# Double-ended gripper arm for an HSK-A63 tool changer

## Background
A builder of machining centres needs an arm that swaps tools between spindle and magazine. A cam box turns the arm 90° onto both toolholders, draws them out 60 mm, turns 180°, pushes them in and swings back. No air, oil or electricity can reach the arm.

## Goals
- Carry a 10 kg tool at each end, with its centre of mass 100 mm from the gripper groove. The half turn takes 0.5 s on a modified-sine cam.
- Secure each tool within the first 5 mm of extraction. A secured tool may shift 1 mm at most in the grip.
- Present each holder to the drive dogs within 0.5°.
- Last one million changes, with wear parts replaceable.

## Constraints
- Holder to ISO 12164: flange 63 mm, 60° groove with its centre 18 mm from the contact face, slot 16 mm wide with its floor 26.5 mm from the axis.
- Tool centres 225 mm from the shaft. Spindle nose and magazine socket are 140 mm across, level with the contact face.
- Plain shaft, 40 h8, without keyway. Angle and height are set at installation.
- A fixed flat ring on the cam box, 90 to 130 mm in diameter around the shaft, lies 28.5 ±0.3 mm behind the groove plane when the arm is in. The arm may touch it.
- Swept circle 600 mm at most; nothing of the arm more than 85 mm in front of the groove plane.
- Mass 7.5 kg at most.
- Coolant and chips; ratings permanently marked.
- 200 arms a year. A premium product: reliability comes before price, but special parts must earn their place.

The designer's answer:

## What half a turn in 0.5 s does to a tool

A modified-sine turn peaks at 1.76 × π / 0.5 = 11 rad/s and 5.53 × π / 0.5² = 70 rad/s². A 10 kg tool at 225 mm then pulls outward with 10 × 11² × 0.225 = 272 N, or 370 N where its weight pulls the same way. Sideways it pulls with 10 × 70 × 0.225 = 157 N plus 98 N of weight, about 255 N. With its centre of mass 100 mm from the groove, this tilts the holder with 25 to 37 N m.

The grip turns this moment into larger local forces. I design for 2,100 N outward on the jaw and 850 N across the catch, both estimates still to be tested. Two tools need 2 × 10 × 0.225² × 70 = 71 N m at the shaft, or about 80 N m with the arm.

## A fixed hook and a catch that cannot open

Each end has a fixed hook, whose 60° rib enters the groove, and a sliding catch that closes the mouth. The flange pushes the catch aside as the arm swings in.

| Choice | Taken | Alternative | Why it loses |
|---|---|---|---|
| Holding the catch | light spring plus a lock pin | strong spring alone | swinging off would take 850 N × 2 × 0.225 m = 383 N m at the shaft |
| Place of the catch | between shaft and tool | outside the tool | the same catch would reach 388 mm from the shaft; the limit is 300 |
| Structure | aluminium body, steel hooks | steel body | the 2.6 kg body would weigh 7.3 kg, and the arm about 11 |
| Shaft clamp | rings on a tall collar | 74 mm flange close to the body | it would overlap the lock housings' feet by 3.8 mm |

## Seating the holder

The catch's inner ramp is 25°. Its spring gives about 15.7 N/mm × 16.5 mm = 260 N on a seated holder, so the holder is pressed into the hook with 260 × tan 25° = 121 N, more than a 10 kg tool weighs. A passing flange needs 4.95 mm of travel; the catch has 5.5 mm. Opening both catches takes about 340 × tan(25° + 7°) × 2 × 0.225 = 96 N m, with 7° for friction.

A key in the flange slot keeps the holder in line. The slot's rim arrives at atan(30.5 / 217) = 8° to the key, so its inner flank leans 10°.

## The cam box works the lock

A lock pin parallel to the shaft rests on the cam box's ring. Pressed in 16.5 mm, it puts its 8 mm stem behind the catch rod, which can then move back. As the arm draws out, the pin follows its spring and an 18 mm barrel moves behind the rod.

The barrel starts with a cone of atan(0.2 / 2) = 5.7°. It begins to block after 1 mm of extraction, and the full diameter arrives after 3 mm. It covers the whole rod end after 16 mm, well before the half turn.

The locked catch carries 850 / tan 25° = 1,820 N. The contact line is 10 mm long, without the rod's centre hole, so this gives 0.418 × √(182 × 210,000 / 9) = 861 MPa, so both surfaces are case-hardened.

A shim behind the catch head sets 0.15 mm between rod and barrel. A pulled holder can lift 0.15 / tan 25° = 0.32 mm before the lock bears.

## Fitting between nose and housings

The body is 37 mm thick. Its ends are stepped 1 mm, which puts their back 17.5 mm behind the groove plane; the spindle nose is at 18. The step starts 142 mm from the shaft. The corners of the full thickness sweep 151 mm, inside the nose's nearest point at 155.

The clamp has two slit, tapered steel rings. One closes on the shaft and the other opens in the body. A collar lifts their flanges 18 mm, over housing feet and screw heads 14 mm high. Eight M6 screws at 6 N m give about 6 / (0.18 × 0.006) = 5.6 kN each. With friction of 0.12 and a 4° taper, the clamp carries 44,000 / 0.31 × 0.12 × 0.02 = about 340 N m; the 0.31 is tan(4° + 6.8°) + 0.12.

## Materials and processes at 200 arms a year

This volume suits machining from stock, without dedicated tooling.

| Piece | Material | Process | What it asks of the shape |
|---|---|---|---|
| Body | aluminium 7075-T6 | mill, bore, ream, anodise | hook slot ending in a cutter's arc; bores in line |
| Hook | 42CrMo4 | mill, nitride, grind | rib open to a form cutter; one oblong dowel hole |
| Key | 42CrMo4 | mill, nitride, grind | flanks that a grinding wheel reaches, one screw |
| Catch head | 42CrMo4 | turn, mill, nitride, grind | flats that run out in a radius |
| Catch rod, lock pin | 16MnCr5 | turn, case-harden, grind | centre holes, relief at shoulders |
| Stop pin | 42CrMo4 | turn, thread, blacken | plain neck ahead of the thread |
| Spring housing | brass C360 | turn, drill | one stepped blind bore |
| Clamp rings | 42CrMo4 | turn, drill, tap, slit last | matching tapers |
| Rating plate | aluminium 5052-H32 | laser cut, paint | flat, four holes |
| Springs | spring steel | coil | closed ends |

PTFE-lined bronze bushes, wipers, shims, dowels, drive pins and all other screws are bought. Six M5 holes in the body stay empty.

## Assembly: catches before hooks

1. Press bushes and wipers into the body.
2. Join each catch head, shim and rod with its set screw. Insert spring and catch, hold them in, and fit the stop pin.
3. Screw the keys to the hooks; slide in the hooks, then dowel and screw them.
4. Fit lock pins, springs and housings.
5. Fit the clamp rings hand tight, then the rating plate.
6. Check each locked gap and change the shim if needed.

## Verdict on each target

| Target | Verdict |
|---|---|
| 10 kg tools, 0.5 s half turn | To be tested, above all where the tool's weight adds to the outward pull. Nominal bending beside the hook's notch is 2,100 × 15.5 / 343 = 95 MPa |
| Secured within 5 mm | Met: with the ring's tolerance and 0.2 mm of height error, blocking starts by 1.5 mm and the full diameter follows by 3.5 mm. The cone's grip when greased is to be tested |
| Tool still held if a spring breaks | Missed: at most 121 N may be left against 255 N, and the sensor that would stop the half turn is still to be worked out |
| Shift up to 1 mm | To be tested; estimated at 0.4 to 0.7 mm over the range of holders |
| Within 0.5° | To be tested: 0.08 mm of play at 30 mm is 0.15°, and about 0.4° with the holder lifted 0.7 mm; this leaves 0.1° for set-up error, and we need a way to set the angle that closely |
| One million changes | To be tested; fatigue of hook and body has yet to be calculated. Wear parts are screwed, pinned or pressed in; drawing out the blind bushes is to be tried |
| Holder and 225 mm centres | Met as drawn: centres at 225 mm, a 60° rib, and a 15.96 mm key that ends 0.5 mm above the slot's floor |
| Nose clearance | Not shown: height setting takes 0.2 of the nominal 0.5 mm. Tilt, sag and machining tolerances must fit in the other 0.3 mm and are to be added up |
| Plain shaft, adjustable | Met; about 340 N m calculated against 100 needed, slip torque to be tested |
| Cam box ring | Met only with perfect parts: the catch is free from 16 mm of press, the ring gives 16.2 to 16.8, and the stop is at 17. A height error of 0.2 mm uses up the rest, so the lock pin needs a longer stem and stroke to make room for tolerances |
| Swept circle 600 mm | Met, 531 mm |
| 85 mm in front | Met, 73.5 mm |
| Mass 7.5 kg | Met: the pieces add up to about 6.5 kg |
| No supplies | Met: springs and the cam box's motion work the catches and locks |
| Coolant and chips | Wipers and closed housings fitted; to be tested |
| Marking | A plate is pinned on, but it is blank in the model; its ratings and a lasting way to letter them must be settled, then tested in coolant |
| 200 a year, premium price | Processes suit the volume; not costed |

Several weak spots stay open. The 0.5 mm at the nose depends on careful height setting. The body is only 2.5 mm thick in front of and behind each catch wiper, and about 1 mm at the seat's rim by the cut corner. Whether these walls stand the pressing must be checked before release. The clamp rings are specials, because the housings leave no room for a low flange.

The springs have an estimated fatigue factor of 1.3, and this I don't accept as it stands. If one breaks, the catch may stay unlocked, and at most 121 N then holds a tool that pulls sideways with 255 N: it could be thrown. Before the arm is released to carry tools, a sensor on the cam box must let the half turn start only when both lock pins are fully out. The model that follows doesn't include it, so a safe hold after a spring breaks is missed. We need to work out the sensor's place and its signal to the control with you. With the arm drawn out, the tip of a free lock pin stands 60 - 16.5 = 43.5 mm in front of the ring, and that of a stuck one up to 60 mm. The sensor must tell these apart, yet with the arm in, the body leaves only 28.5 - 18.5 = 10 mm in front of the ring.

design.py (build123d, millimetres) builds the pieces and their assembly, and ends with product, the parts list, where each made piece names the folder of its shop programs. Its other words: bodies: what moves as one, the first standing still; joins: how the copies of a body hold; joints: a tree, each at 0 in the pose drawn; after: joints that move first; stops: copies that meet at the end of a range; springs: their two ends; order: each copy with the way it comes from, and how far; show: about six seconds of the product at work; stands: false if it is held, hung or bolted down; mounted: what a wall, door or bench holds; part_of: the larger machine; carries: the load of its use; yearly: how many are made in a year; spec: the ratings, loads, sizes and flows of such a product.

FILE: design.py
"""Double-ended tool changer gripper arm for HSK-A63 toolholders.

Arm frame: X along the arm, Y across it, Z along the shaft toward the spring housings, zero in the
middle of the body. Places are those of the +X end; the other end is the same, turned half round.
"""
from math import atan2, cos, degrees, radians, sin, tan

from build123d import *


# HSK-A63 flange to ISO 12164: its 60 degree gripper groove and its narrower slot
FLANGE_R, GROOVE_ANGLE, GROOVE_APEX_R = 31.5, 60, 25.65
FLANGE_SLOT_W, FLANGE_SLOT_R = 16, 26.5
REACH = 225  # shaft to tool centre
PLAY = 0.04  # taken off whatever slides in a bush, a reamed bore or a finished slot
LEAD, LEAD_ANGLE = 0.4, 60  # lead-in of a pressed seat: a side, and its included angle
PITCH = {4: 0.7, 5: 0.8, 6: 1, 8: 1.25}
CORE = {4: 3.3, 5: 4.2, 6: 5, 8: 6.8}
CLEAR = {4: 4.5, 5: 5.5, 6: 6.6, 8: 9}

# Body
BODY_L, BODY_W, BODY_T, BODY_CORNER = 340, 100, 37, 15
END, EDGE, FACE = BODY_L / 2, BODY_W / 2, BODY_T / 2
STEP_X, STEP = 142, 1  # the step on the back clears the spindle's nose, 18 behind the rib
HUB_D, HUB_CHAMFER = 53, 1
SLOT_W, SLOT_FLOOR = 15, -2
SLOT_R, SLOT_X = 62.5, 131  # the slot runs out in the arc of a side-and-face cutter
OUTER_ROW, INNER_ROW, FIRST_X, SCREW_X, DOWEL_X = -40, -17, 160, 122, 91
HOOK_SCREWS, HOOK_DOWELS = [(FIRST_X, OUTER_ROW), (SCREW_X, INNER_ROW)], [(FIRST_X, INNER_ROW), (DOWEL_X, OUTER_ROW)]
# Low-head screws at 18 N m; they fill the back cheek
HOOK_M, HOOK_SCREW_L, HOOK_HEAD_H, SINK_D = 8, 30, 5, 15
SINK_DEPTH = STEP + HOOK_HEAD_H
DOWEL_D, DOWEL_L, DOWEL_M = 8, 35, 5
DOWEL_M6, DOWEL_HOLE, TANG_HOLE = DOWEL_D + 0.01, DOWEL_D - 0.01, DOWEL_D + 0.02  # m6 dowels: N7 in the body, a slip fit in the tang
DOWEL_FLOAT = 0.6  # the tang's inner hole is oblong toward the outer one
SPARE_X, SPARE_Y, SPARE_M, SPARE_DEPTH = 78, 37, 5, 6  # empty tapped holes
SPARE_FRONT, SPARE_BACK = [(SPARE_X, SPARE_Y), (SPARE_X, -SPARE_Y)], [(SPARE_X, SPARE_Y)]

# Hook and key, from the tool centre
HOOK_T, HOOK_BACK, HOOK_TIP = SLOT_W - PLAY, -60, 0
HOOK_OUT, HOOK_KNEE, HOOK_HEEL, HOOK_SHOULDER = 40, -16, 32.5, -43
HEEL_R, TIP_R, TANG_GAP = 10, 4, 0.2
SHOULDER_R = 10  # round inside corner where the jaw leaves the body
RIB_R, RIB_PLAY = 29, 0.05
RIB_APEX_R = GROOVE_APEX_R + RIB_PLAY
RIB_SLOPE = tan(radians(GROOVE_ANGLE / 2))
NOTCH, NOTCH_R = (25.5, -23.5), 3.5
TONGUE_Y, TONGUE_T = -9, 5
KEY_W, KEY_T, KEY_R, KEY_CHAMFER = FLANGE_SLOT_W - PLAY, 13, 1.5, 0.8  # its flats reach the slot's walls on both sides of the groove
KEY_TAPER, KEY_TAPER_Z = 10, 4.5  # the inner flank clears the arc on which the slot's rim swings in
KEY_SEAT, KEY_GAP = 35, 0.5
KEY_H = KEY_SEAT - FLANGE_SLOT_R - KEY_GAP
KEY_M, KEY_SCREW_L, KEY_SINK_D, KEY_SINK_DEPTH, KEY_THREAD = 4, 10, 7.5, 4.5, 8
KEY_SCREW_X = 0.5  # off centre, so that the key fits one way round only

# Lock pin
PIN_X, ROD_Y = 52, 18.5
STEM_D, STEM_OUT, PIN_CHAMFER = 8, 26.5, 1
BARREL_D, BARREL_L, BARREL_SEAT, BARREL_BORE = 18, 28, -9, 19
WEDGE, WEDGE_L = 0.2, 2  # the barrel starts with a self-locking cone, which a loaded catch cannot push back
PILOT_D, PILOT_L = 11.5, 4  # centres the spring
STEM_L = FACE + STEM_OUT + BARREL_SEAT
PIN_STROKE = 17  # the cam box presses 16.5; the barrel blocks the catch after 1 mm of extraction
VENT_D, VENT_R, VENT_TILT = 3, 5.8, 7  # lets air and grease past the barrel, and opens inside the spring
RELIEF_W, RELIEF = 2, 0.5  # grinding relief at a shoulder
CENTRE_D = 3  # 60 degree centre hole
CENTRE_DEPTH = CENTRE_D / 2 / tan(radians(30))

# Catch head, from the back of its jaw
HEAD_X, HEAD_W, HEAD_T, HEAD_FLAT, RUNOUT_R = 183, 25, 12, 8, 3
RAMP, NOSE_Y, NOSE_R = 25, -3, 2
PRESS, LOCK_GAP = 0.5, 0.15  # a seated holder pushes the catch back by PRESS, which leaves LOCK_GAP at the barrel
NOSE_X = REACH - HEAD_X + PRESS - (FLANGE_R - RIB_PLAY) / cos(radians(RAMP)) + (ROD_Y + NOSE_Y) * tan(radians(RAMP))
NECK_D, NECK_L = 21.5, 4.5
SPIGOT_D, SPIGOT_L = 12, 39
SHIM_D, SHIM_T = 18, 0.5  # 0.2 to 0.8 in steps of 0.05, chosen to set LOCK_GAP
SET_M, SET_L, SET_TIP_D, SET_AT = 5, 6, 1.25, 33  # a cone-point screw in the rod, behind its bush, holds the head
DIMPLE_D, DRAW = 6, 0.4  # its dimple is off by DRAW, so that it pulls the head onto the shim and sets it square
DIMPLE_X = DRAW - SET_AT - SHIM_T - NECK_L
SET_TOP = (SPIGOT_D - PLAY - DIMPLE_D + SET_TIP_D) / 2 + DRAW + SET_L

# Catch rod, from its outer end
ROD_X, SHANK_D, ROD_CHAMFER = HEAD_X - NECK_L - SHIM_T, 22, 0.5
SHANK_L, WAIST_D, SHOULDER_L, TAIL_D, SOCKET_L = 29, 21, 44, 14, 40  # the waist passes bush and wiper untouched
ROD_L = ROD_X - PIN_X - (BARREL_D - PLAY) / 2 - PRESS - LOCK_GAP
CATCH_STROKE = 5.5
CHAMBER_D, CHAMBER_X, TAIL_BORE = 23, 89, 14.5
TAIL_PILOT_D, REAM_ROOM = 15.6, 0.5  # drilled on under the reamed seat of the tail's bush

# Stop pin: screwed down on its shoulder at 3 N m, with its nose in a keyway that ends the stroke and keeps the rod square
STOP_X, STOP_M = 75, 8
STOP_D, STOP_NECK_D, STOP_NECK_L, STOP_THREAD_L = 5, 6.5, 6, 8
STOP_SEAT, STOP_TAP, STOP_GAP = 18, 14, 0.3
STOP_HEX, STOP_HEX_L, STOP_PILOT_D, STOP_PILOT_L = 4, 3.5, 4.1, 4.5
KEYWAY_W, KEYWAY_FLOOR = STOP_D + 0.1, 3.5
STOP_NOSE_L = EDGE - STOP_SEAT - ROD_Y - KEYWAY_FLOOR - STOP_GAP

# PTFE-lined bushes, which need no greasing: outside diameter, bore, length
CATCH_BUSH, TAIL_BUSH, BARREL_BUSH, STEM_BUSH = (25, SHANK_D, 15), (16, TAIL_D, 10), (20, BARREL_D, 10), (10, STEM_D, 6)

# Press-in wipers: rod, outside diameter, height of the case, height over the lip
ROD_WIPER_D, ROD_WIPER_SEAT, PIN_WIPER_D, PIN_WIPER_SEAT = 30, 5.5, 14, 3.5
ROD_WIPER, PIN_WIPER = (SHANK_D, ROD_WIPER_D, 4, 7), (STEM_D, PIN_WIPER_D, PIN_WIPER_SEAT, 5)
LIP_GRIP = 0.5
BUSH_DEPTH, TAIL_BUSH_DEPTH = ROD_WIPER_SEAT + CATCH_BUSH[2], END - CHAMBER_X + TAIL_BUSH[2]

# Spring housing
CAP_D, CAP_H, CAP_FLANGE_D, CAP_FLANGE_T, CAP_CHAMFER = 25, 55, 44, 9, 0.5
CAP_BORE, CAP_POCKET, CAP_DEPTH = 19, 15.5, 52  # the barrel clears the bore wherever the screws leave the flange
# A 45 degree cone leads the spring into its pocket and ends the lock pin's stroke
CAP_STOP = BARREL_SEAT + BARREL_L - PIN_CHAMFER + PIN_STROKE - FACE - (CAP_BORE - BARREL_D + PLAY) / 2
CAP_CONE = (CAP_BORE - CAP_POCKET) / 2
CAP_M, CAP_SCREW_L, CAP_PCD, CAP_THREAD = 5, 20, 34.5, 13
CAP_ANGLE = degrees(atan2(ROD_Y, PIN_X)) + 90

# Springs: outside diameter, wire, active coils, free length, fitted length
CATCH_SPRING = (21, 3, 9, 61, ROD_X - SHOULDER_L - CHAMBER_X)  # 260 N on a holder, which seats it with 120 N
LOCK_SPRING = (15, 1.5, 16, 73, FACE + CAP_DEPTH - BARREL_SEAT - BARREL_L)  # 28 to 50 N

# Shaft clamp, 40 x 53, longer than stock rings, for a 40 h8 shaft; with its screws at 6 N m it carries about 340 N m
SHAFT_D, CLAMP_D, CLAMP_PCD, CLAMP_CHAMFER = 40, 74, 62, 0.5
COLLAR_D, COLLAR_L = 59, 18  # holds the flanges clear of the housings' feet
UNDERCUT_D, UNDERCUT_L = 55.5, 4  # room for the tap behind the outer flange
OUTER_FLANGE_T, INNER_FLANGE_T = 9, 7
DRAW_GAP = 3  # hand tight; tightening takes up to 1.8 of it
OUTER_Z = FACE + COLLAR_L
INNER_Z = OUTER_Z + OUTER_FLANGE_T + DRAW_GAP
OUTER_SUNK, INNER_SUNK = 0.5, 3  # the sleeves end below the back face
OUTER_L, INNER_L = OUTER_Z + FACE - OUTER_SUNK, INNER_Z + FACE - INNER_SUNK
CONE_TIP_D, CONE_ANGLE = 42, 4
SHAFT_LEAD_L = 1.5  # the shaft enters at the sleeve's tip
CONE_SLOPE = 2 * tan(radians(CONE_ANGLE))
CONE_ROOT_D = CONE_TIP_D + CONE_SLOPE * INNER_L
OUTER_TIP_D, OUTER_MOUTH_D = CONE_TIP_D - CONE_SLOPE * (INNER_SUNK - OUTER_SUNK), CONE_ROOT_D - CONE_SLOPE * DRAW_GAP
CLAMP_M, CLAMP_SCREW_L, CLAMP_SCREWS, JACKS = 6, 16, 8, 4
CLAMP_ANGLE, SLIT_W = 231, 1  # the inner ring's slit lies midway between two screws
OUTER_SLIT = 34  # from the inner ring's slit

# Rating plate
PLATE_AT, PLATE_L, PLATE_W, PLATE_T, PLATE_R = (111, 11), 60, 40, 0.8, 1
RECESS_GAP, RECESS_R = 1, 3.5
RIVET_D, RIVET_L, RIVET_HOLE, RIVET_PITCH = 2, 5, 2.5, (53, 33)

ENDS = [Rot(0, 0, 0), Rot(0, 0, 180)]
OUTWARD, ACROSS = Rot(0, 90, 0), Rot(-90, 0, 0)  # turn Z onto X and onto Y
UP = (Align.CENTER, Align.CENTER, Align.MIN)
DOWN = (Align.CENTER, Align.CENTER, Align.MAX)


def circle_of(radius, count, start=0):
    return [(radius * cos(radians(start + 360 * i / count)), radius * sin(radians(start + 360 * i / count))) for i in range(count)]


CAP_HOLES = [(PIN_X + x, ROD_Y + y) for x, y in circle_of(CAP_PCD / 2, 2, CAP_ANGLE)]
CLAMP_HOLES = circle_of(CLAMP_PCD / 2, CLAMP_SCREWS, 180 / CLAMP_SCREWS)
OUTER_HOLES = circle_of(CLAMP_PCD / 2, CLAMP_SCREWS, 180 / CLAMP_SCREWS - OUTER_SLIT)
JACK_HOLES = circle_of(CLAMP_PCD / 2, JACKS, 180 / JACKS)
DOWEL_LINE = degrees(atan2(INNER_ROW - OUTER_ROW, FIRST_X - DOWEL_X))
RIVETS = [(i * RIVET_PITCH[0] / 2, j * RIVET_PITCH[1] / 2) for i, j in ((1, 1), (-1, 1), (-1, -1), (1, -1))]
RIVET_HOLES = [(PLATE_AT[0] + x, PLATE_AT[1] + y) for x, y in RIVETS]


def at_ends(points, z, flip=0):
    """The same places at both ends of the arm."""
    return [end * Pos(x, y, z) * Rot(flip, 0, 0) for end in ENDS for x, y in points]


def tapped_hole(size, depth):
    Hole(size / 2, depth)
    Hole(CORE[size] / 2, depth + 3 * PITCH[size])


def press_seat(d, depth=None):
    CounterSinkHole(d / 2, d / 2 + LEAD, depth, LEAD_ANGLE)


def section(points, plane=Plane.XZ):
    """The half section of a turned piece."""
    with BuildSketch(plane) as sketch:
        with BuildLine():
            Polyline(*points, close=True)
        make_face()
    return sketch.sketch


def corner(sketch, x, y):
    return sketch.vertices().sort_by_distance((x, y, 0))[0]


def body_outline():
    half = [(END, -EDGE), (END, EDGE - BODY_CORNER), (END - BODY_CORNER, EDGE)]
    with BuildSketch() as outline:
        Polygon(*half, *[(-x, -y) for x, y in half], align=None)
    return outline.sketch


def make_body():
    with BuildPart() as body:
        extrude(body_outline(), FACE, both=True)
        # Bore for the shaft clamp, 53 H8
        Hole(HUB_D / 2)
        chamfer(body.edges().filter_by(GeomType.CIRCLE), HUB_CHAMFER)
        # Stepped ends, and the rating plate's recess, which opens into one step
        with Locations(*[place for z in (FACE, -FACE) for place in at_ends([((STEP_X + END) / 2, 0)], z)]):
            Box(END - STEP_X, BODY_W, 2 * STEP, mode=Mode.SUBTRACT)
        with BuildSketch(Plane.XY.offset(FACE)):
            with Locations((PLATE_AT[0] + RECESS_R, PLATE_AT[1])):
                RectangleRounded(PLATE_L + 2 * (RECESS_GAP + RECESS_R), PLATE_W + 2 * RECESS_GAP, RECESS_R)
        extrude(amount=-STEP, mode=Mode.SUBTRACT)
        with Locations(*[(x, y, FACE - STEP) for x, y in RIVET_HOLES]):
            Hole(RIVET_D / 2, RIVET_L)
        # Slots for the hooks, with their screws and dowels
        with BuildSketch():
            with Locations(*at_ends([(SLOT_X + SLOT_R, SLOT_FLOOR - SLOT_R)], 0)):
                SlotCenterToCenter(2 * SLOT_R, 2 * SLOT_R)
        extrude(amount=SLOT_W / 2, both=True, mode=Mode.SUBTRACT)
        with Locations(*at_ends(HOOK_SCREWS, FACE)):
            Hole(HOOK_M / 2)
            CounterBoreHole(CLEAR[HOOK_M] / 2, SINK_D / 2, SINK_DEPTH, FACE)
        with Locations(*at_ends(HOOK_DOWELS[:1], FACE - STEP), *at_ends(HOOK_DOWELS[1:], FACE)):
            press_seat(DOWEL_HOLE)
        # Lock pin bores, seats for their bushes and wipers, and housing screws
        with Locations(*at_ends([(PIN_X, ROD_Y)], FACE)):
            Hole(BARREL_BORE / 2, FACE - BARREL_SEAT)
            press_seat(BARREL_BUSH[0], BARREL_BUSH[2])
        with Locations(*at_ends([(PIN_X, ROD_Y)], -FACE, 180)):
            press_seat(PIN_WIPER_D, PIN_WIPER_SEAT)
            with Locations((0, 0, -PIN_WIPER_SEAT)):
                press_seat(STEM_BUSH[0], STEM_BUSH[2])
        with Locations(*at_ends(CAP_HOLES, FACE)):
            tapped_hole(CAP_M, CAP_THREAD)
        with Locations(*at_ends(SPARE_FRONT, FACE), *at_ends(SPARE_BACK, -FACE, 180)):
            tapped_hole(SPARE_M, SPARE_DEPTH)
        # Catch bores: wiper seat, bush seat, spring chamber and the tail's bush seat
        with Locations(*[end * Pos(END, ROD_Y) * OUTWARD for end in ENDS]):
            Hole(TAIL_BORE / 2, END - PIN_X)
            Hole(TAIL_PILOT_D / 2, TAIL_BUSH_DEPTH + REAM_ROOM)
            Hole(CHAMBER_D / 2, END - CHAMBER_X)
            press_seat(ROD_WIPER_D, ROD_WIPER_SEAT)
            for (outside, _, length), depth in ((CATCH_BUSH, BUSH_DEPTH), (TAIL_BUSH, TAIL_BUSH_DEPTH)):
                with Locations((0, 0, length - depth)):
                    press_seat(outside, length)
        with Locations(*at_ends([(STOP_X, EDGE)], 0, -90)):
            Hole(STOP_M / 2, STOP_TAP)
            CounterBoreHole(STOP_D / 2, CORE[STOP_M] / 2, STOP_SEAT, EDGE - ROD_Y)
    return body.part


def hook_outline():
    """Jaw and tang; the tang's end follows the arc of its slot."""
    inner, centre = SLOT_FLOOR - TANG_GAP, (SLOT_X - REACH, SLOT_FLOOR - SLOT_R)
    with BuildSketch() as outline:
        Polygon((centre[0], -EDGE), (END - REACH, -EDGE), (HOOK_SHOULDER, HOOK_BACK), (HOOK_HEEL, HOOK_BACK), (HOOK_OUT, HOOK_KNEE),
                (HOOK_OUT, HOOK_TIP), (0, HOOK_TIP), (0, inner), (centre[0], inner), align=None)
        with BuildSketch():
            with Locations(centre):
                Circle(SLOT_R - TANG_GAP)
            with Locations((centre[0], -EDGE)):
                Rectangle(SLOT_R, EDGE, align=(Align.MAX, Align.MIN), mode=Mode.INTERSECT)
        Circle(RIB_R, mode=Mode.SUBTRACT)
        fillet(corner(outline, HOOK_HEEL, HOOK_BACK), HEEL_R)
        fillet(corner(outline, END - REACH, -EDGE), SHOULDER_R)
        fillet(corner(outline, RIB_R, HOOK_TIP), TIP_R)
    return outline.sketch


def dowel_slot():
    with BuildSketch() as slot:
        with Locations((DOWEL_X - REACH, OUTER_ROW)):
            SlotCenterToCenter(DOWEL_FLOAT, TANG_HOLE, rotation=DOWEL_LINE)
    return slot.sketch


def make_hook():
    with BuildPart() as hook:
        extrude(hook_outline(), HOOK_T / 2, both=True)
        # The rib fits the V-groove of an HSK-A63 flange
        for side in (1, -1):
            flank = [(0, 0), (RIB_APEX_R, 0), (RIB_APEX_R + HOOK_T / RIB_SLOPE, side * HOOK_T), (0, side * HOOK_T)]
            revolve(section(flank), Axis.Z, mode=Mode.SUBTRACT)
        with BuildSketch():
            with Locations((NOTCH[0] / 2, NOTCH[1] / 2)):
                RectangleRounded(NOTCH[0], -NOTCH[1], NOTCH_R)
        extrude(amount=HOOK_T, both=True, mode=Mode.SUBTRACT)
        # The tip is thinned to a tongue
        with Locations(*[(0, TONGUE_Y, side * (TONGUE_T + HOOK_T) / 2) for side in (1, -1)]):
            Box(HOOK_OUT, -TONGUE_Y, HOOK_T, align=(Align.MIN, Align.MIN, Align.CENTER), mode=Mode.SUBTRACT)
        with Locations(Pos(0, -KEY_SEAT) * ACROSS):
            Box(FLANGE_SLOT_W, HOOK_T, KEY_SEAT, align=UP, mode=Mode.SUBTRACT)
            with Locations((KEY_SCREW_X, 0)):
                tapped_hole(KEY_M, KEY_THREAD)
        with Locations(*[(x - REACH, y) for x, y in HOOK_SCREWS]):
            Hole(CLEAR[HOOK_M] / 2)
        with Locations((FIRST_X - REACH, INNER_ROW)):
            Hole(TANG_HOLE / 2)
        extrude(dowel_slot(), HOOK_T, both=True, mode=Mode.SUBTRACT)
    return hook.part


def key_outline():
    with BuildSketch() as outline:
        RectangleRounded(KEY_W, KEY_T, KEY_R)
    return outline.sketch


def make_key():
    """Enters the 16 mm slot of an HSK-A63 flange."""
    with BuildPart() as key:
        extrude(key_outline(), KEY_H)
        chamfer(key.edges().group_by(Axis.Z)[-1], KEY_CHAMFER)
        split(bisect_by=Plane((-KEY_W / 2, 0, KEY_TAPER_Z), z_dir=(cos(radians(KEY_TAPER)), 0, -sin(radians(KEY_TAPER)))))
        with Locations((KEY_SCREW_X, 0, KEY_H)):
            CounterBoreHole(CLEAR[KEY_M] / 2, KEY_SINK_D / 2, KEY_SINK_DEPTH)
    return key.part


def head_outline():
    """The inner ramp bears on the holder's flange; the outer one lets the flange in."""
    heel = NOSE_X - (HEAD_W / 2 + NOSE_Y) * tan(radians(RAMP))
    with BuildSketch() as outline:
        Polygon((0, -HEAD_W / 2), (heel, -HEAD_W / 2), (NOSE_X, NOSE_Y), (HEAD_FLAT, HEAD_W / 2), (0, HEAD_W / 2), align=None)
        fillet(outline.vertices().filter_by(lambda v: v.X > 0), NOSE_R)
    return outline.sketch


def make_catch_head():
    spigot, end, c = (SPIGOT_D - PLAY) / 2, -NECK_L - SPIGOT_L, ROD_CHAMFER
    with BuildPart() as head:
        revolve(section([(0, 0), (0, NECK_D / 2), (-NECK_L, NECK_D / 2), (-NECK_L, spigot), (end + c, spigot), (end, spigot - c), (end, 0)],
                        Plane.XY), Axis.X)
        extrude(head_outline(), HEAD_T / 2, both=True)
        # The jaw's flats run out on the neck
        with BuildSketch(Plane.XZ):
            with Locations(*[(0, side * HEAD_T) for side in (1, -1)]):
                SlotOverall(HEAD_T, 2 * RUNOUT_R, rotation=90)
        extrude(amount=NECK_D, both=True, mode=Mode.SUBTRACT)
        with Locations(Pos(DIMPLE_X, spigot) * ACROSS):
            Cone(0, DIMPLE_D / 2, DIMPLE_D / 2, align=DOWN, mode=Mode.SUBTRACT)
    return head.part


def make_catch_rod():
    tail, shank, waist, socket, c = (TAIL_D - PLAY) / 2, (SHANK_D - PLAY) / 2, WAIST_D / 2, SPIGOT_D / 2, ROD_CHAMFER
    with BuildPart() as rod:
        revolve(section([(-SOCKET_L, 0), (-SOCKET_L, socket), (-c, socket), (0, socket + c), (0, shank - c), (-c, shank), (c - SHANK_L, shank),
                         (-SHANK_L - c, waist), (-SHOULDER_L, waist), (-SHOULDER_L, tail), (c - ROD_L, tail), (-ROD_L, tail - c),
                         (-ROD_L, CENTRE_D / 2), (CENTRE_DEPTH - ROD_L, 0)], Plane.XY), Axis.X)
        with BuildSketch():
            with Locations((-SHOULDER_L - RELIEF_W / 2, tail)):
                SlotOverall(RELIEF_W, 2 * RELIEF)
        revolve(axis=Axis.X, mode=Mode.SUBTRACT)
        with Locations(Pos(-SET_AT, waist) * ACROSS):
            Hole(SET_M / 2, waist)
        with BuildSketch(Plane.XZ.offset(-KEYWAY_FLOOR)):
            with Locations((STOP_X - ROD_X + CATCH_STROKE / 2, 0)):
                SlotOverall(CATCH_STROKE + STOP_D, KEYWAY_W)
        extrude(amount=-TAIL_D, mode=Mode.SUBTRACT)
    return rod.part


def make_stop_pin():
    """From its shoulder."""
    nose, neck, thread, top, c = (STOP_D - PLAY) / 2, STOP_NECK_D / 2, STOP_M / 2, STOP_NECK_L + STOP_THREAD_L, (STOP_M - STOP_NECK_D) / 2
    with BuildPart() as pin:
        revolve(section([(0, -STOP_NOSE_L), (nose - LEAD, -STOP_NOSE_L), (nose, LEAD - STOP_NOSE_L), (nose, 0), (neck, 0), (neck, STOP_NECK_L),
                         (thread, STOP_NECK_L + c), (thread, top - c), (neck, top), (0, top)]), Axis.Z)
        with Locations((0, 0, top)):
            Hole(STOP_PILOT_D / 2, STOP_PILOT_L)
        with BuildSketch(Plane.XY.offset(top)):
            RegularPolygon(STOP_HEX / 2, 6, major_radius=False)
        extrude(amount=-STOP_HEX_L, mode=Mode.SUBTRACT)
    return pin.part


def make_lock_pin():
    stem, barrel, pilot, top, c = (STEM_D - PLAY) / 2, (BARREL_D - PLAY) / 2, PILOT_D / 2, BARREL_L + PILOT_L, PIN_CHAMFER
    with BuildPart() as pin:
        revolve(section([(0, CENTRE_DEPTH - STEM_L), (CENTRE_D / 2, -STEM_L), (stem - c, -STEM_L), (stem, c - STEM_L), (stem, 0),
                         (barrel - WEDGE, 0), (barrel, WEDGE_L), (barrel, BARREL_L - c), (barrel - c, BARREL_L),
                         (pilot, BARREL_L), (pilot, top - c), (pilot - c, top), (0, top)]), Axis.Z)
        with BuildSketch(Plane.XZ):
            with Locations((stem, -RELIEF_W / 2)):
                SlotOverall(RELIEF_W, 2 * RELIEF, rotation=90)
        revolve(axis=Axis.Z, mode=Mode.SUBTRACT)
        with Locations(Pos(VENT_R, 0) * Rot(0, -VENT_TILT, 0)):
            Hole(VENT_D / 2)
    return pin.part


def make_housing():
    with BuildPart() as housing:
        Cylinder(CAP_FLANGE_D / 2, CAP_FLANGE_T, align=UP)
        Cylinder(CAP_D / 2, CAP_H, align=UP)
        rims = housing.edges().filter_by(GeomType.CIRCLE).group_by(Axis.Z)
        chamfer([rims[1].sort_by(SortBy.RADIUS)[-1], *rims[2]], CAP_CHAMFER)
        revolve(section([(0, 0), (CAP_BORE / 2, 0), (CAP_BORE / 2, CAP_STOP), (CAP_POCKET / 2, CAP_STOP + CAP_CONE), (CAP_POCKET / 2, CAP_DEPTH),
                         (0, CAP_DEPTH)]), Axis.Z, mode=Mode.SUBTRACT)
        with PolarLocations(CAP_PCD / 2, 2):
            Hole(CLEAR[CAP_M] / 2)
    return housing.part


def slit():
    Box(CLAMP_D, SLIT_W, 3 * INNER_L, align=(Align.MIN, Align.CENTER, Align.CENTER), mode=Mode.SUBTRACT)


def make_inner_ring():
    """Closes on the cam box's 40 h8 shaft; its bore is 40 H7."""
    bore, rim, top, c = SHAFT_D / 2, CLAMP_D / 2, INNER_FLANGE_T, CLAMP_CHAMFER
    with BuildPart() as ring:
        revolve(section([(bore, SHAFT_LEAD_L - INNER_L), (bore + LEAD, -INNER_L), (CONE_TIP_D / 2, -INNER_L), (CONE_ROOT_D / 2, 0),
                         (rim, 0), (rim, top - c), (rim - c, top), (bore + c, top), (bore, top - c)]), Axis.Z)
        with Locations(*CLAMP_HOLES):
            Hole(CLEAR[CLAMP_M] / 2)
        with Locations(*JACK_HOLES):
            Hole(CLAMP_M / 2)
        slit()
    return ring.part


def make_outer_ring():
    """Its collar bears on the body, and its sleeve opens against the bore as the inner ring is drawn in."""
    seat, collar, neck, rim, top, c = HUB_D / 2, COLLAR_D / 2, UNDERCUT_D / 2, CLAMP_D / 2, OUTER_FLANGE_T, CLAMP_CHAMFER
    with BuildPart() as ring:
        revolve(section([(OUTER_TIP_D / 2, -OUTER_L), (seat - c, -OUTER_L), (seat, c - OUTER_L), (seat, -COLLAR_L), (collar, -COLLAR_L),
                         (collar, -UNDERCUT_L), (neck, -UNDERCUT_L), (neck, 0), (rim - c, 0), (rim, c), (rim, top),
                         (OUTER_MOUTH_D / 2, top)]), Axis.Z)
        with Locations(*[(x, y, top) for x, y in OUTER_HOLES]):
            Hole(CLAMP_M / 2, top)
        slit()
    return ring.part


def plate_outline():
    with BuildSketch() as outline:
        RectangleRounded(PLATE_L, PLATE_W, PLATE_R)
    return outline.sketch


def make_rating_plate():
    with BuildPart() as plate:
        extrude(plate_outline(), PLATE_T)
        with Locations(*RIVETS):
            Hole(RIVET_HOLE / 2)
    return plate.part


def make_tube(outside, inside, length):
    with BuildPart() as tube:
        Cylinder(outside / 2, length, align=UP)
        Hole(inside / 2)
    return tube.part


def make_spring(outside, wire, coils, free, fitted):
    return make_tube(outside, outside - 2 * wire, fitted)


def make_wiper(rod, outside, case, height):
    """Its lip stands out of the seat and hugs the rod."""
    lip, back = (rod - LIP_GRIP) / 2, rod / 2 + 1
    with BuildPart() as wiper:
        revolve(section([(back, 0), (outside / 2, 0), (outside / 2, case), (outside / 2 - 1, case), (back, height), (lip, height),
                         (lip, height - 1), (back, case - 1)]), Axis.Z)
    return wiper.part


def make_cap_screw(size, length, low_head=None):
    head, socket = {4: (7, 3), 5: (8.5, 4), 6: (10, 5), 8: (13, 6)}[size]
    height = low_head or size
    with BuildPart() as screw:
        Cylinder(head / 2, height, align=UP)
        Cylinder(size / 2, length, align=DOWN)
        rims = screw.edges().filter_by(GeomType.CIRCLE).sort_by(Axis.Z)
        chamfer([rims[0], rims[-1]], size / 12)
        with BuildSketch(Plane.XY.offset(height)):
            RegularPolygon(socket / 2, 6, major_radius=False)
        extrude(amount=-0.55 * height, mode=Mode.SUBTRACT)
    return screw.part


def make_set_screw():
    with BuildPart() as screw:
        Cylinder(SET_M / 2, SET_L, align=DOWN)
        chamfer(screw.edges().sort_by(Axis.Z)[0], (SET_M - SET_TIP_D) / 2)
        with BuildSketch():
            RegularPolygon(SET_M / 4, 6, major_radius=False)
        extrude(amount=-SET_L / 3, mode=Mode.SUBTRACT)
    return screw.part


def make_pull_dowel():
    """Tapped at its outer end for drawing it out."""
    with BuildPart() as dowel:
        Cylinder(DOWEL_M6 / 2, DOWEL_L, align=DOWN)
        chamfer(dowel.edges().filter_by(GeomType.CIRCLE), LEAD)
        Hole(DOWEL_M / 2, DOWEL_D)
    return dowel.part


def make_drive_rivet():
    with BuildPart() as rivet:
        Cylinder(0.9 * RIVET_D, 0.6 * RIVET_D, align=UP)
        fillet(rivet.edges().sort_by(Axis.Z)[-1], 0.55 * RIVET_D)
        Cylinder(RIVET_D / 2, RIVET_L, align=DOWN)
    return rivet.part


ARM = Pos(0, 0, -HOOK_BACK) * Rot(90, 0, 0)
SIDES = [ARM * end for end in ENDS]
CLAMP = ARM * Rot(0, 0, CLAMP_ANGLE)

if __name__ == "__main__":
    hook, key, lock_pin, housing = make_hook(), make_key(), make_lock_pin(), make_housing()
    head, rod, shim, set_screw = make_catch_head(), make_catch_rod(), make_tube(SHIM_D, SPIGOT_D, SHIM_T), make_set_screw()
    catch_spring, lock_spring = make_spring(*CATCH_SPRING), make_spring(*LOCK_SPRING)
    catch_bush, tail_bush, barrel_bush, stem_bush = (make_tube(*bush) for bush in (CATCH_BUSH, TAIL_BUSH, BARREL_BUSH, STEM_BUSH))
    rod_wiper, pin_wiper = make_wiper(*ROD_WIPER), make_wiper(*PIN_WIPER)
    hook_screw, key_screw = make_cap_screw(HOOK_M, HOOK_SCREW_L, HOOK_HEAD_H), make_cap_screw(KEY_M, KEY_SCREW_L)
    cap_screw, clamp_screw = make_cap_screw(CAP_M, CAP_SCREW_L), make_cap_screw(CLAMP_M, CLAMP_SCREW_L)
    dowel, stop_pin, rivet = make_pull_dowel(), make_stop_pin(), make_drive_rivet()
    assembly = Compound(children=[
        ARM * make_body(),  # Body-1
        *[side * Pos(REACH, 0) * hook for side in SIDES],  # Hook
        *[ARM * place * hook_screw for place in at_ends(HOOK_SCREWS, FACE - SINK_DEPTH)],  # Hook screw
        *[ARM * place * dowel for place in at_ends(HOOK_DOWELS, DOWEL_L / 2)],  # Hook dowel
        *[side * Pos(REACH, -KEY_SEAT) * ACROSS * key for side in SIDES],  # Key
        *[side * Pos(REACH + KEY_SCREW_X, KEY_H - KEY_SEAT - KEY_SINK_DEPTH) * ACROSS * key_screw for side in SIDES],  # Key screw
        *[side * Pos(HEAD_X, ROD_Y) * head for side in SIDES],  # Catch head
        *[side * Pos(ROD_X, ROD_Y) * rod for side in SIDES],  # Catch rod
        *[side * Pos(ROD_X, ROD_Y) * OUTWARD * shim for side in SIDES],  # Catch shim
        *[side * Pos(ROD_X - SET_AT, ROD_Y + SET_TOP) * ACROSS * set_screw for side in SIDES],  # Set screw
        *[side * Pos(CHAMBER_X, ROD_Y) * OUTWARD * catch_spring for side in SIDES],  # Catch spring
        *[side * Pos(END - BUSH_DEPTH, ROD_Y) * OUTWARD * catch_bush for side in SIDES],  # Catch bush
        *[side * Pos(END - TAIL_BUSH_DEPTH, ROD_Y) * OUTWARD * tail_bush for side in SIDES],  # Tail bush
        *[side * Pos(END - ROD_WIPER_SEAT, ROD_Y) * OUTWARD * rod_wiper for side in SIDES],  # Catch wiper
        *[side * Pos(STOP_X, EDGE - STOP_SEAT) * ACROSS * stop_pin for side in SIDES],  # Stop pin
        *[side * Pos(PIN_X, ROD_Y, BARREL_SEAT) * lock_pin for side in SIDES],  # Lock pin
        *[side * Pos(PIN_X, ROD_Y, BARREL_SEAT + BARREL_L) * lock_spring for side in SIDES],  # Lock spring
        *[ARM * place * barrel_bush for place in at_ends([(PIN_X, ROD_Y)], FACE, 180)],  # Barrel bush
        *[ARM * place * stem_bush for place in at_ends([(PIN_X, ROD_Y)], PIN_WIPER_SEAT - FACE)],  # Stem bush
        *[ARM * place * pin_wiper for place in at_ends([(PIN_X, ROD_Y)], PIN_WIPER_SEAT - FACE, 180)],  # Lock pin wiper
        *[side * Pos(PIN_X, ROD_Y, FACE) * Rot(0, 0, CAP_ANGLE) * housing for side in SIDES],  # Spring housing
        *[ARM * place * cap_screw for place in at_ends(CAP_HOLES, FACE + CAP_FLANGE_T)],  # Housing screw
        CLAMP * Pos(0, 0, OUTER_Z) * Rot(0, 0, OUTER_SLIT) * make_outer_ring(),  # Clamp outer ring-1
        CLAMP * Pos(0, 0, INNER_Z) * make_inner_ring(),  # Clamp inner ring-1
        *[CLAMP * Pos(x, y, INNER_Z + INNER_FLANGE_T) * clamp_screw for x, y in CLAMP_HOLES],  # Clamp screw
        ARM * Pos(*PLATE_AT, FACE - STEP) * make_rating_plate(),  # Rating plate-1
        *[ARM * Pos(x, y, FACE - STEP + PLATE_T) * rivet for x, y in RIVET_HOLES],  # Drive rivet
    ])


def point(n, x, y, z):
    """A place at end n of the arm, in the product's frame."""
    return [round(v, 3) for v in (SIDES[n - 1] * Pos(x, y, z)).position]


def copies(name, count):
    return [f"{name}-{i + 1}" for i in range(count)]


def put(names, way, travel):
    return {"put": names, "from": way, "travel": travel}


def male_thread(d, start, end):
    return [{"male": True, "d": d, "pitch": PITCH[d], "from": [0, 0, start], "to": [0, 0, end]}]


def lined_bush(outside, bore, length):
    return {"bought": f"PTFE-lined wrapped bush ISO 3547 {bore} x {outside} x {length}", "material": "bronze", "finish": "bronze"}


FRONT, BACK, BOTH = [0, -1, 0], [0, 1, 0], ((1, 1), (2, -1))
product = {
    "name": "HSK-A63 tool changer gripper arm",
    "yearly": 200,
    "part_of": "tool changer of a machining centre",
    "stands": False,
    "mounted": ["Clamp inner ring-1"],
    "pieces": {
        "Body": {"folder": "body", "material": "aluminium 7075-T6", "finish": "aluminium"},
        "Hook": {"folder": "hook", "material": "alloy steel 42CrMo4", "finish": "#8a8778 steel"},
        "Key": {"folder": "key", "material": "alloy steel 42CrMo4", "finish": "#8a8778 steel"},
        "Catch head": {"folder": "catch_head", "material": "alloy steel 42CrMo4", "finish": "#77746a steel"},
        "Catch rod": {"folder": "catch_rod", "material": "case-hardening steel 16MnCr5", "finish": "steel"},
        "Stop pin": {"folder": "stop_pin", "material": "alloy steel 42CrMo4", "finish": "blackened steel",
                     "threads": male_thread(STOP_M, STOP_NECK_L, STOP_NECK_L + STOP_THREAD_L)},
        "Lock pin": {"folder": "lock_pin", "material": "case-hardening steel 16MnCr5", "finish": "steel"},
        "Catch spring": {"folder": "catch_spring", "material": "spring steel", "finish": "steel"},
        "Lock spring": {"folder": "lock_spring", "material": "spring steel", "finish": "steel"},
        "Spring housing": {"folder": "housing", "material": "brass C360", "finish": "brass"},
        "Clamp inner ring": {"folder": "inner_ring", "material": "alloy steel 42CrMo4", "finish": "steel"},
        "Clamp outer ring": {"folder": "outer_ring", "material": "alloy steel 42CrMo4", "finish": "steel"},
        "Rating plate": {"folder": "rating_plate", "material": "aluminium 5052-H32", "finish": "#5a9bcb paint"},
        "Hook screw": {"bought": f"low head socket cap screw DIN 6912 M{HOOK_M}x{HOOK_SCREW_L} 8.8", "material": "steel", "finish": "blackened steel",
                       "grams": 14, "threads": male_thread(HOOK_M, 0, -HOOK_SCREW_L)},
        "Key screw": {"bought": f"ISO4762 M{KEY_M}x{KEY_SCREW_L}", "finish": "blackened steel"},
        "Housing screw": {"bought": f"ISO4762 M{CAP_M}x{CAP_SCREW_L}", "finish": "blackened steel"},
        "Clamp screw": {"bought": f"ISO4762 M{CLAMP_M}x{CLAMP_SCREW_L}", "finish": "blackened steel"},
        "Set screw": {"bought": f"cone point set screw ISO 4027 M{SET_M}x{SET_L}", "material": "steel", "finish": "blackened steel",
                      "grams": 0.5, "threads": male_thread(SET_M, 0, -SET_L)},
        "Hook dowel": {"bought": f"hardened and ground dowel pin ISO 8735 {DOWEL_D} m6 x {DOWEL_L}", "material": "steel", "finish": "steel", "grams": 13},
        "Catch shim": {"bought": f"shim ring DIN 988 {SPIGOT_D} x {SHIM_D} x {SHIM_T}", "material": "steel", "finish": "steel", "grams": 0.6},
        "Drive rivet": {"bought": f"round head grooved pin ISO 8746 {RIVET_D} x {RIVET_L}", "material": "steel", "finish": "steel", "grams": 0.2},
        "Catch bush": lined_bush(*CATCH_BUSH),
        "Tail bush": lined_bush(*TAIL_BUSH),
        "Barrel bush": lined_bush(*BARREL_BUSH),
        "Stem bush": lined_bush(*STEM_BUSH),
        "Catch wiper": {"bought": "rod wiper NBR {} x {} x {}/{}".format(*ROD_WIPER), "material": "rubber NBR", "finish": "#232c40 rubber", "grams": 3},
        "Lock pin wiper": {"bought": "rod wiper NBR {} x {} x {}/{}".format(*PIN_WIPER), "material": "rubber NBR", "finish": "black rubber", "grams": 1},
    },
    "bodies": {"arm": ["Body-1"], **{f"catch {n}": [f"Catch rod-{n}", f"Catch head-{n}", f"Catch shim-{n}", f"Set screw-{n}"] for n in (1, 2)},
               **{f"lock {n}": [f"Lock pin-{n}"] for n in (1, 2)}},
    "joins": [[name, "Body-1", "press"] for name in copies("Hook dowel", 4) + copies("Drive rivet", 4)]
    + [[f"{name}-{n}", "Body-1", "press"] for n in (1, 2)
       for name in ("Catch bush", "Tail bush", "Barrel bush", "Stem bush", "Catch wiper", "Lock pin wiper")]
    + [["Clamp outer ring-1", "Body-1", "clamp"]],
    # The arm's swing and its 60 mm stroke are the cam box's, whose face presses the lock pins; a holder pushes each catch
    "joints": [{"name": f"lock {n}", "type": "slide", "on": "arm", "moves": f"lock {n}", "at": point(n, PIN_X, ROD_Y, 0), "axis": FRONT,
                "range": [0, PIN_STROKE]} for n in (1, 2)]
    + [{"name": f"catch {n}", "type": "slide", "on": "arm", "moves": f"catch {n}", "at": point(n, END - BUSH_DEPTH, ROD_Y, 0), "axis": [-s, 0, 0],
        "range": [0, CATCH_STROKE], "after": {f"lock {n}": PIN_STROKE}} for n, s in BOTH],
    "stops": [{"joint": f"lock {n}", "at": 0, "between": [f"Lock pin-{n}", "Body-1"]} for n in (1, 2)]
    + [{"joint": f"lock {n}", "at": PIN_STROKE, "between": [f"Lock pin-{n}", f"Spring housing-{n}"]} for n in (1, 2)]
    + [{"joint": f"catch {n}", "at": at, "between": [f"Catch rod-{n}", f"Stop pin-{n}"]} for n in (1, 2) for at in (0, CATCH_STROKE)],
    "springs": [{"copy": f"Catch spring-{n}", "from": ["arm", point(n, CHAMBER_X, ROD_Y, 0)],
                 "to": [f"catch {n}", point(n, ROD_X - SHOULDER_L, ROD_Y, 0)]} for n in (1, 2)]
    + [{"copy": f"Lock spring-{n}", "from": [f"lock {n}", point(n, PIN_X, ROD_Y, BARREL_SEAT + BARREL_L)],
        "to": ["arm", point(n, PIN_X, ROD_Y, FACE + CAP_DEPTH)]} for n in (1, 2)],
    "order": [
        {"put": ["Body-1"]},
        put(copies("Barrel bush", 2), FRONT, 15),
        *[put(copies(name, 2), BACK, 15) for name in ("Stem bush", "Lock pin wiper")],
        *[put([f"{name}-{n}"], [s, 0, 0], 130) for n, s in BOTH for name in ("Tail bush", "Catch bush", "Catch wiper", "Catch spring")],
        *[step for n, s in BOTH for step in (
            {"group": f"catch {n}", "steps": [{"put": [f"Catch rod-{n}"]}, put([f"Catch shim-{n}"], [s, 0, 0], 10),
                                              put([f"Catch head-{n}"], [s, 0, 0], 45), put([f"Set screw-{n}"], [0, 0, s], 15)]},
            put([f"@catch {n}"], [s, 0, 0], 130))],
        *[put([f"Stop pin-{n}"], [0, 0, s], 35) for n, s in BOTH],
        *[step for n, s in BOTH for step in (
            {"group": f"hook {n}", "steps": [{"put": [f"Hook-{n}"]}, put([f"Key-{n}"], [0, 0, s], 40), put([f"Key screw-{n}"], [0, 0, s], 45)]},
            put([f"@hook {n}"], [0, 0, -s], 60))],
        put(copies("Hook dowel", 4), FRONT, 40),
        put(copies("Hook screw", 4), FRONT, 40),
        *[put(copies(name, 2), FRONT, 70) for name in ("Lock pin", "Lock spring", "Spring housing")],
        put(copies("Housing screw", 4), FRONT, 70),
        *[put([f"Clamp {name}-1"], FRONT, 100) for name in ("outer ring", "inner ring")],
        put(copies("Clamp screw", CLAMP_SCREWS), FRONT, 40),
        put(["Rating plate-1"], FRONT, 60),
        put(copies("Drive rivet", 4), FRONT, 60),
    ],
    "show": [
        {"move": {"lock 1": PIN_STROKE, "lock 2": PIN_STROKE}, "seconds": 1.5},
        {"move": {"catch 1": CATCH_STROKE, "catch 2": CATCH_STROKE}, "seconds": 1.5},
        {"move": {"catch 1": 0, "catch 2": 0}, "seconds": 1},
        {"move": {"lock 1": 0, "lock 2": 0}, "seconds": 2},
    ],
    "carries": [{"on": [f"Hook-{n}"], "newtons": 100} for n in (1, 2)],
    "spec": {
        "size": [2 * (REACH + HOOK_OUT), BODY_T + STEM_OUT + CAP_H, -2 * HOOK_BACK],
        "grams": 6000,
        # A 10 kg tool turned half round in 0.5 s, with its centre of mass 100 mm from the groove
        "loads": [load for n, s in BOTH for load in (
            {"on": f"Hook-{n}", "newtons": 2100, "way": [s, 0, 0], "at": point(n, REACH + RIB_R, TONGUE_Y / 2, 0)},
            {"on": f"Hook-{n}", "newtons": 1000, "way": FRONT, "at": point(n, REACH - FLANGE_SLOT_W, -FLANGE_SLOT_R, 0)},
            {"on": f"Catch head-{n}", "newtons": 850, "way": [0, 0, s], "at": point(n, HEAD_X + NOSE_X, ROD_Y + NOSE_Y, 0)},
            {"on": f"Lock pin-{n}", "newtons": 1800, "way": [-s, 0, 0], "at": point(n, PIN_X + BARREL_D / 2, ROD_Y, 0)})],
        "mates": [["Clamp inner ring-1", "locking ring 40", point(1, 0, 0, INNER_SUNK - FACE), FRONT],
                  ["Hook-1", "HSK-A63 gripper"], ["Hook-2", "HSK-A63 gripper"]],
    },
}
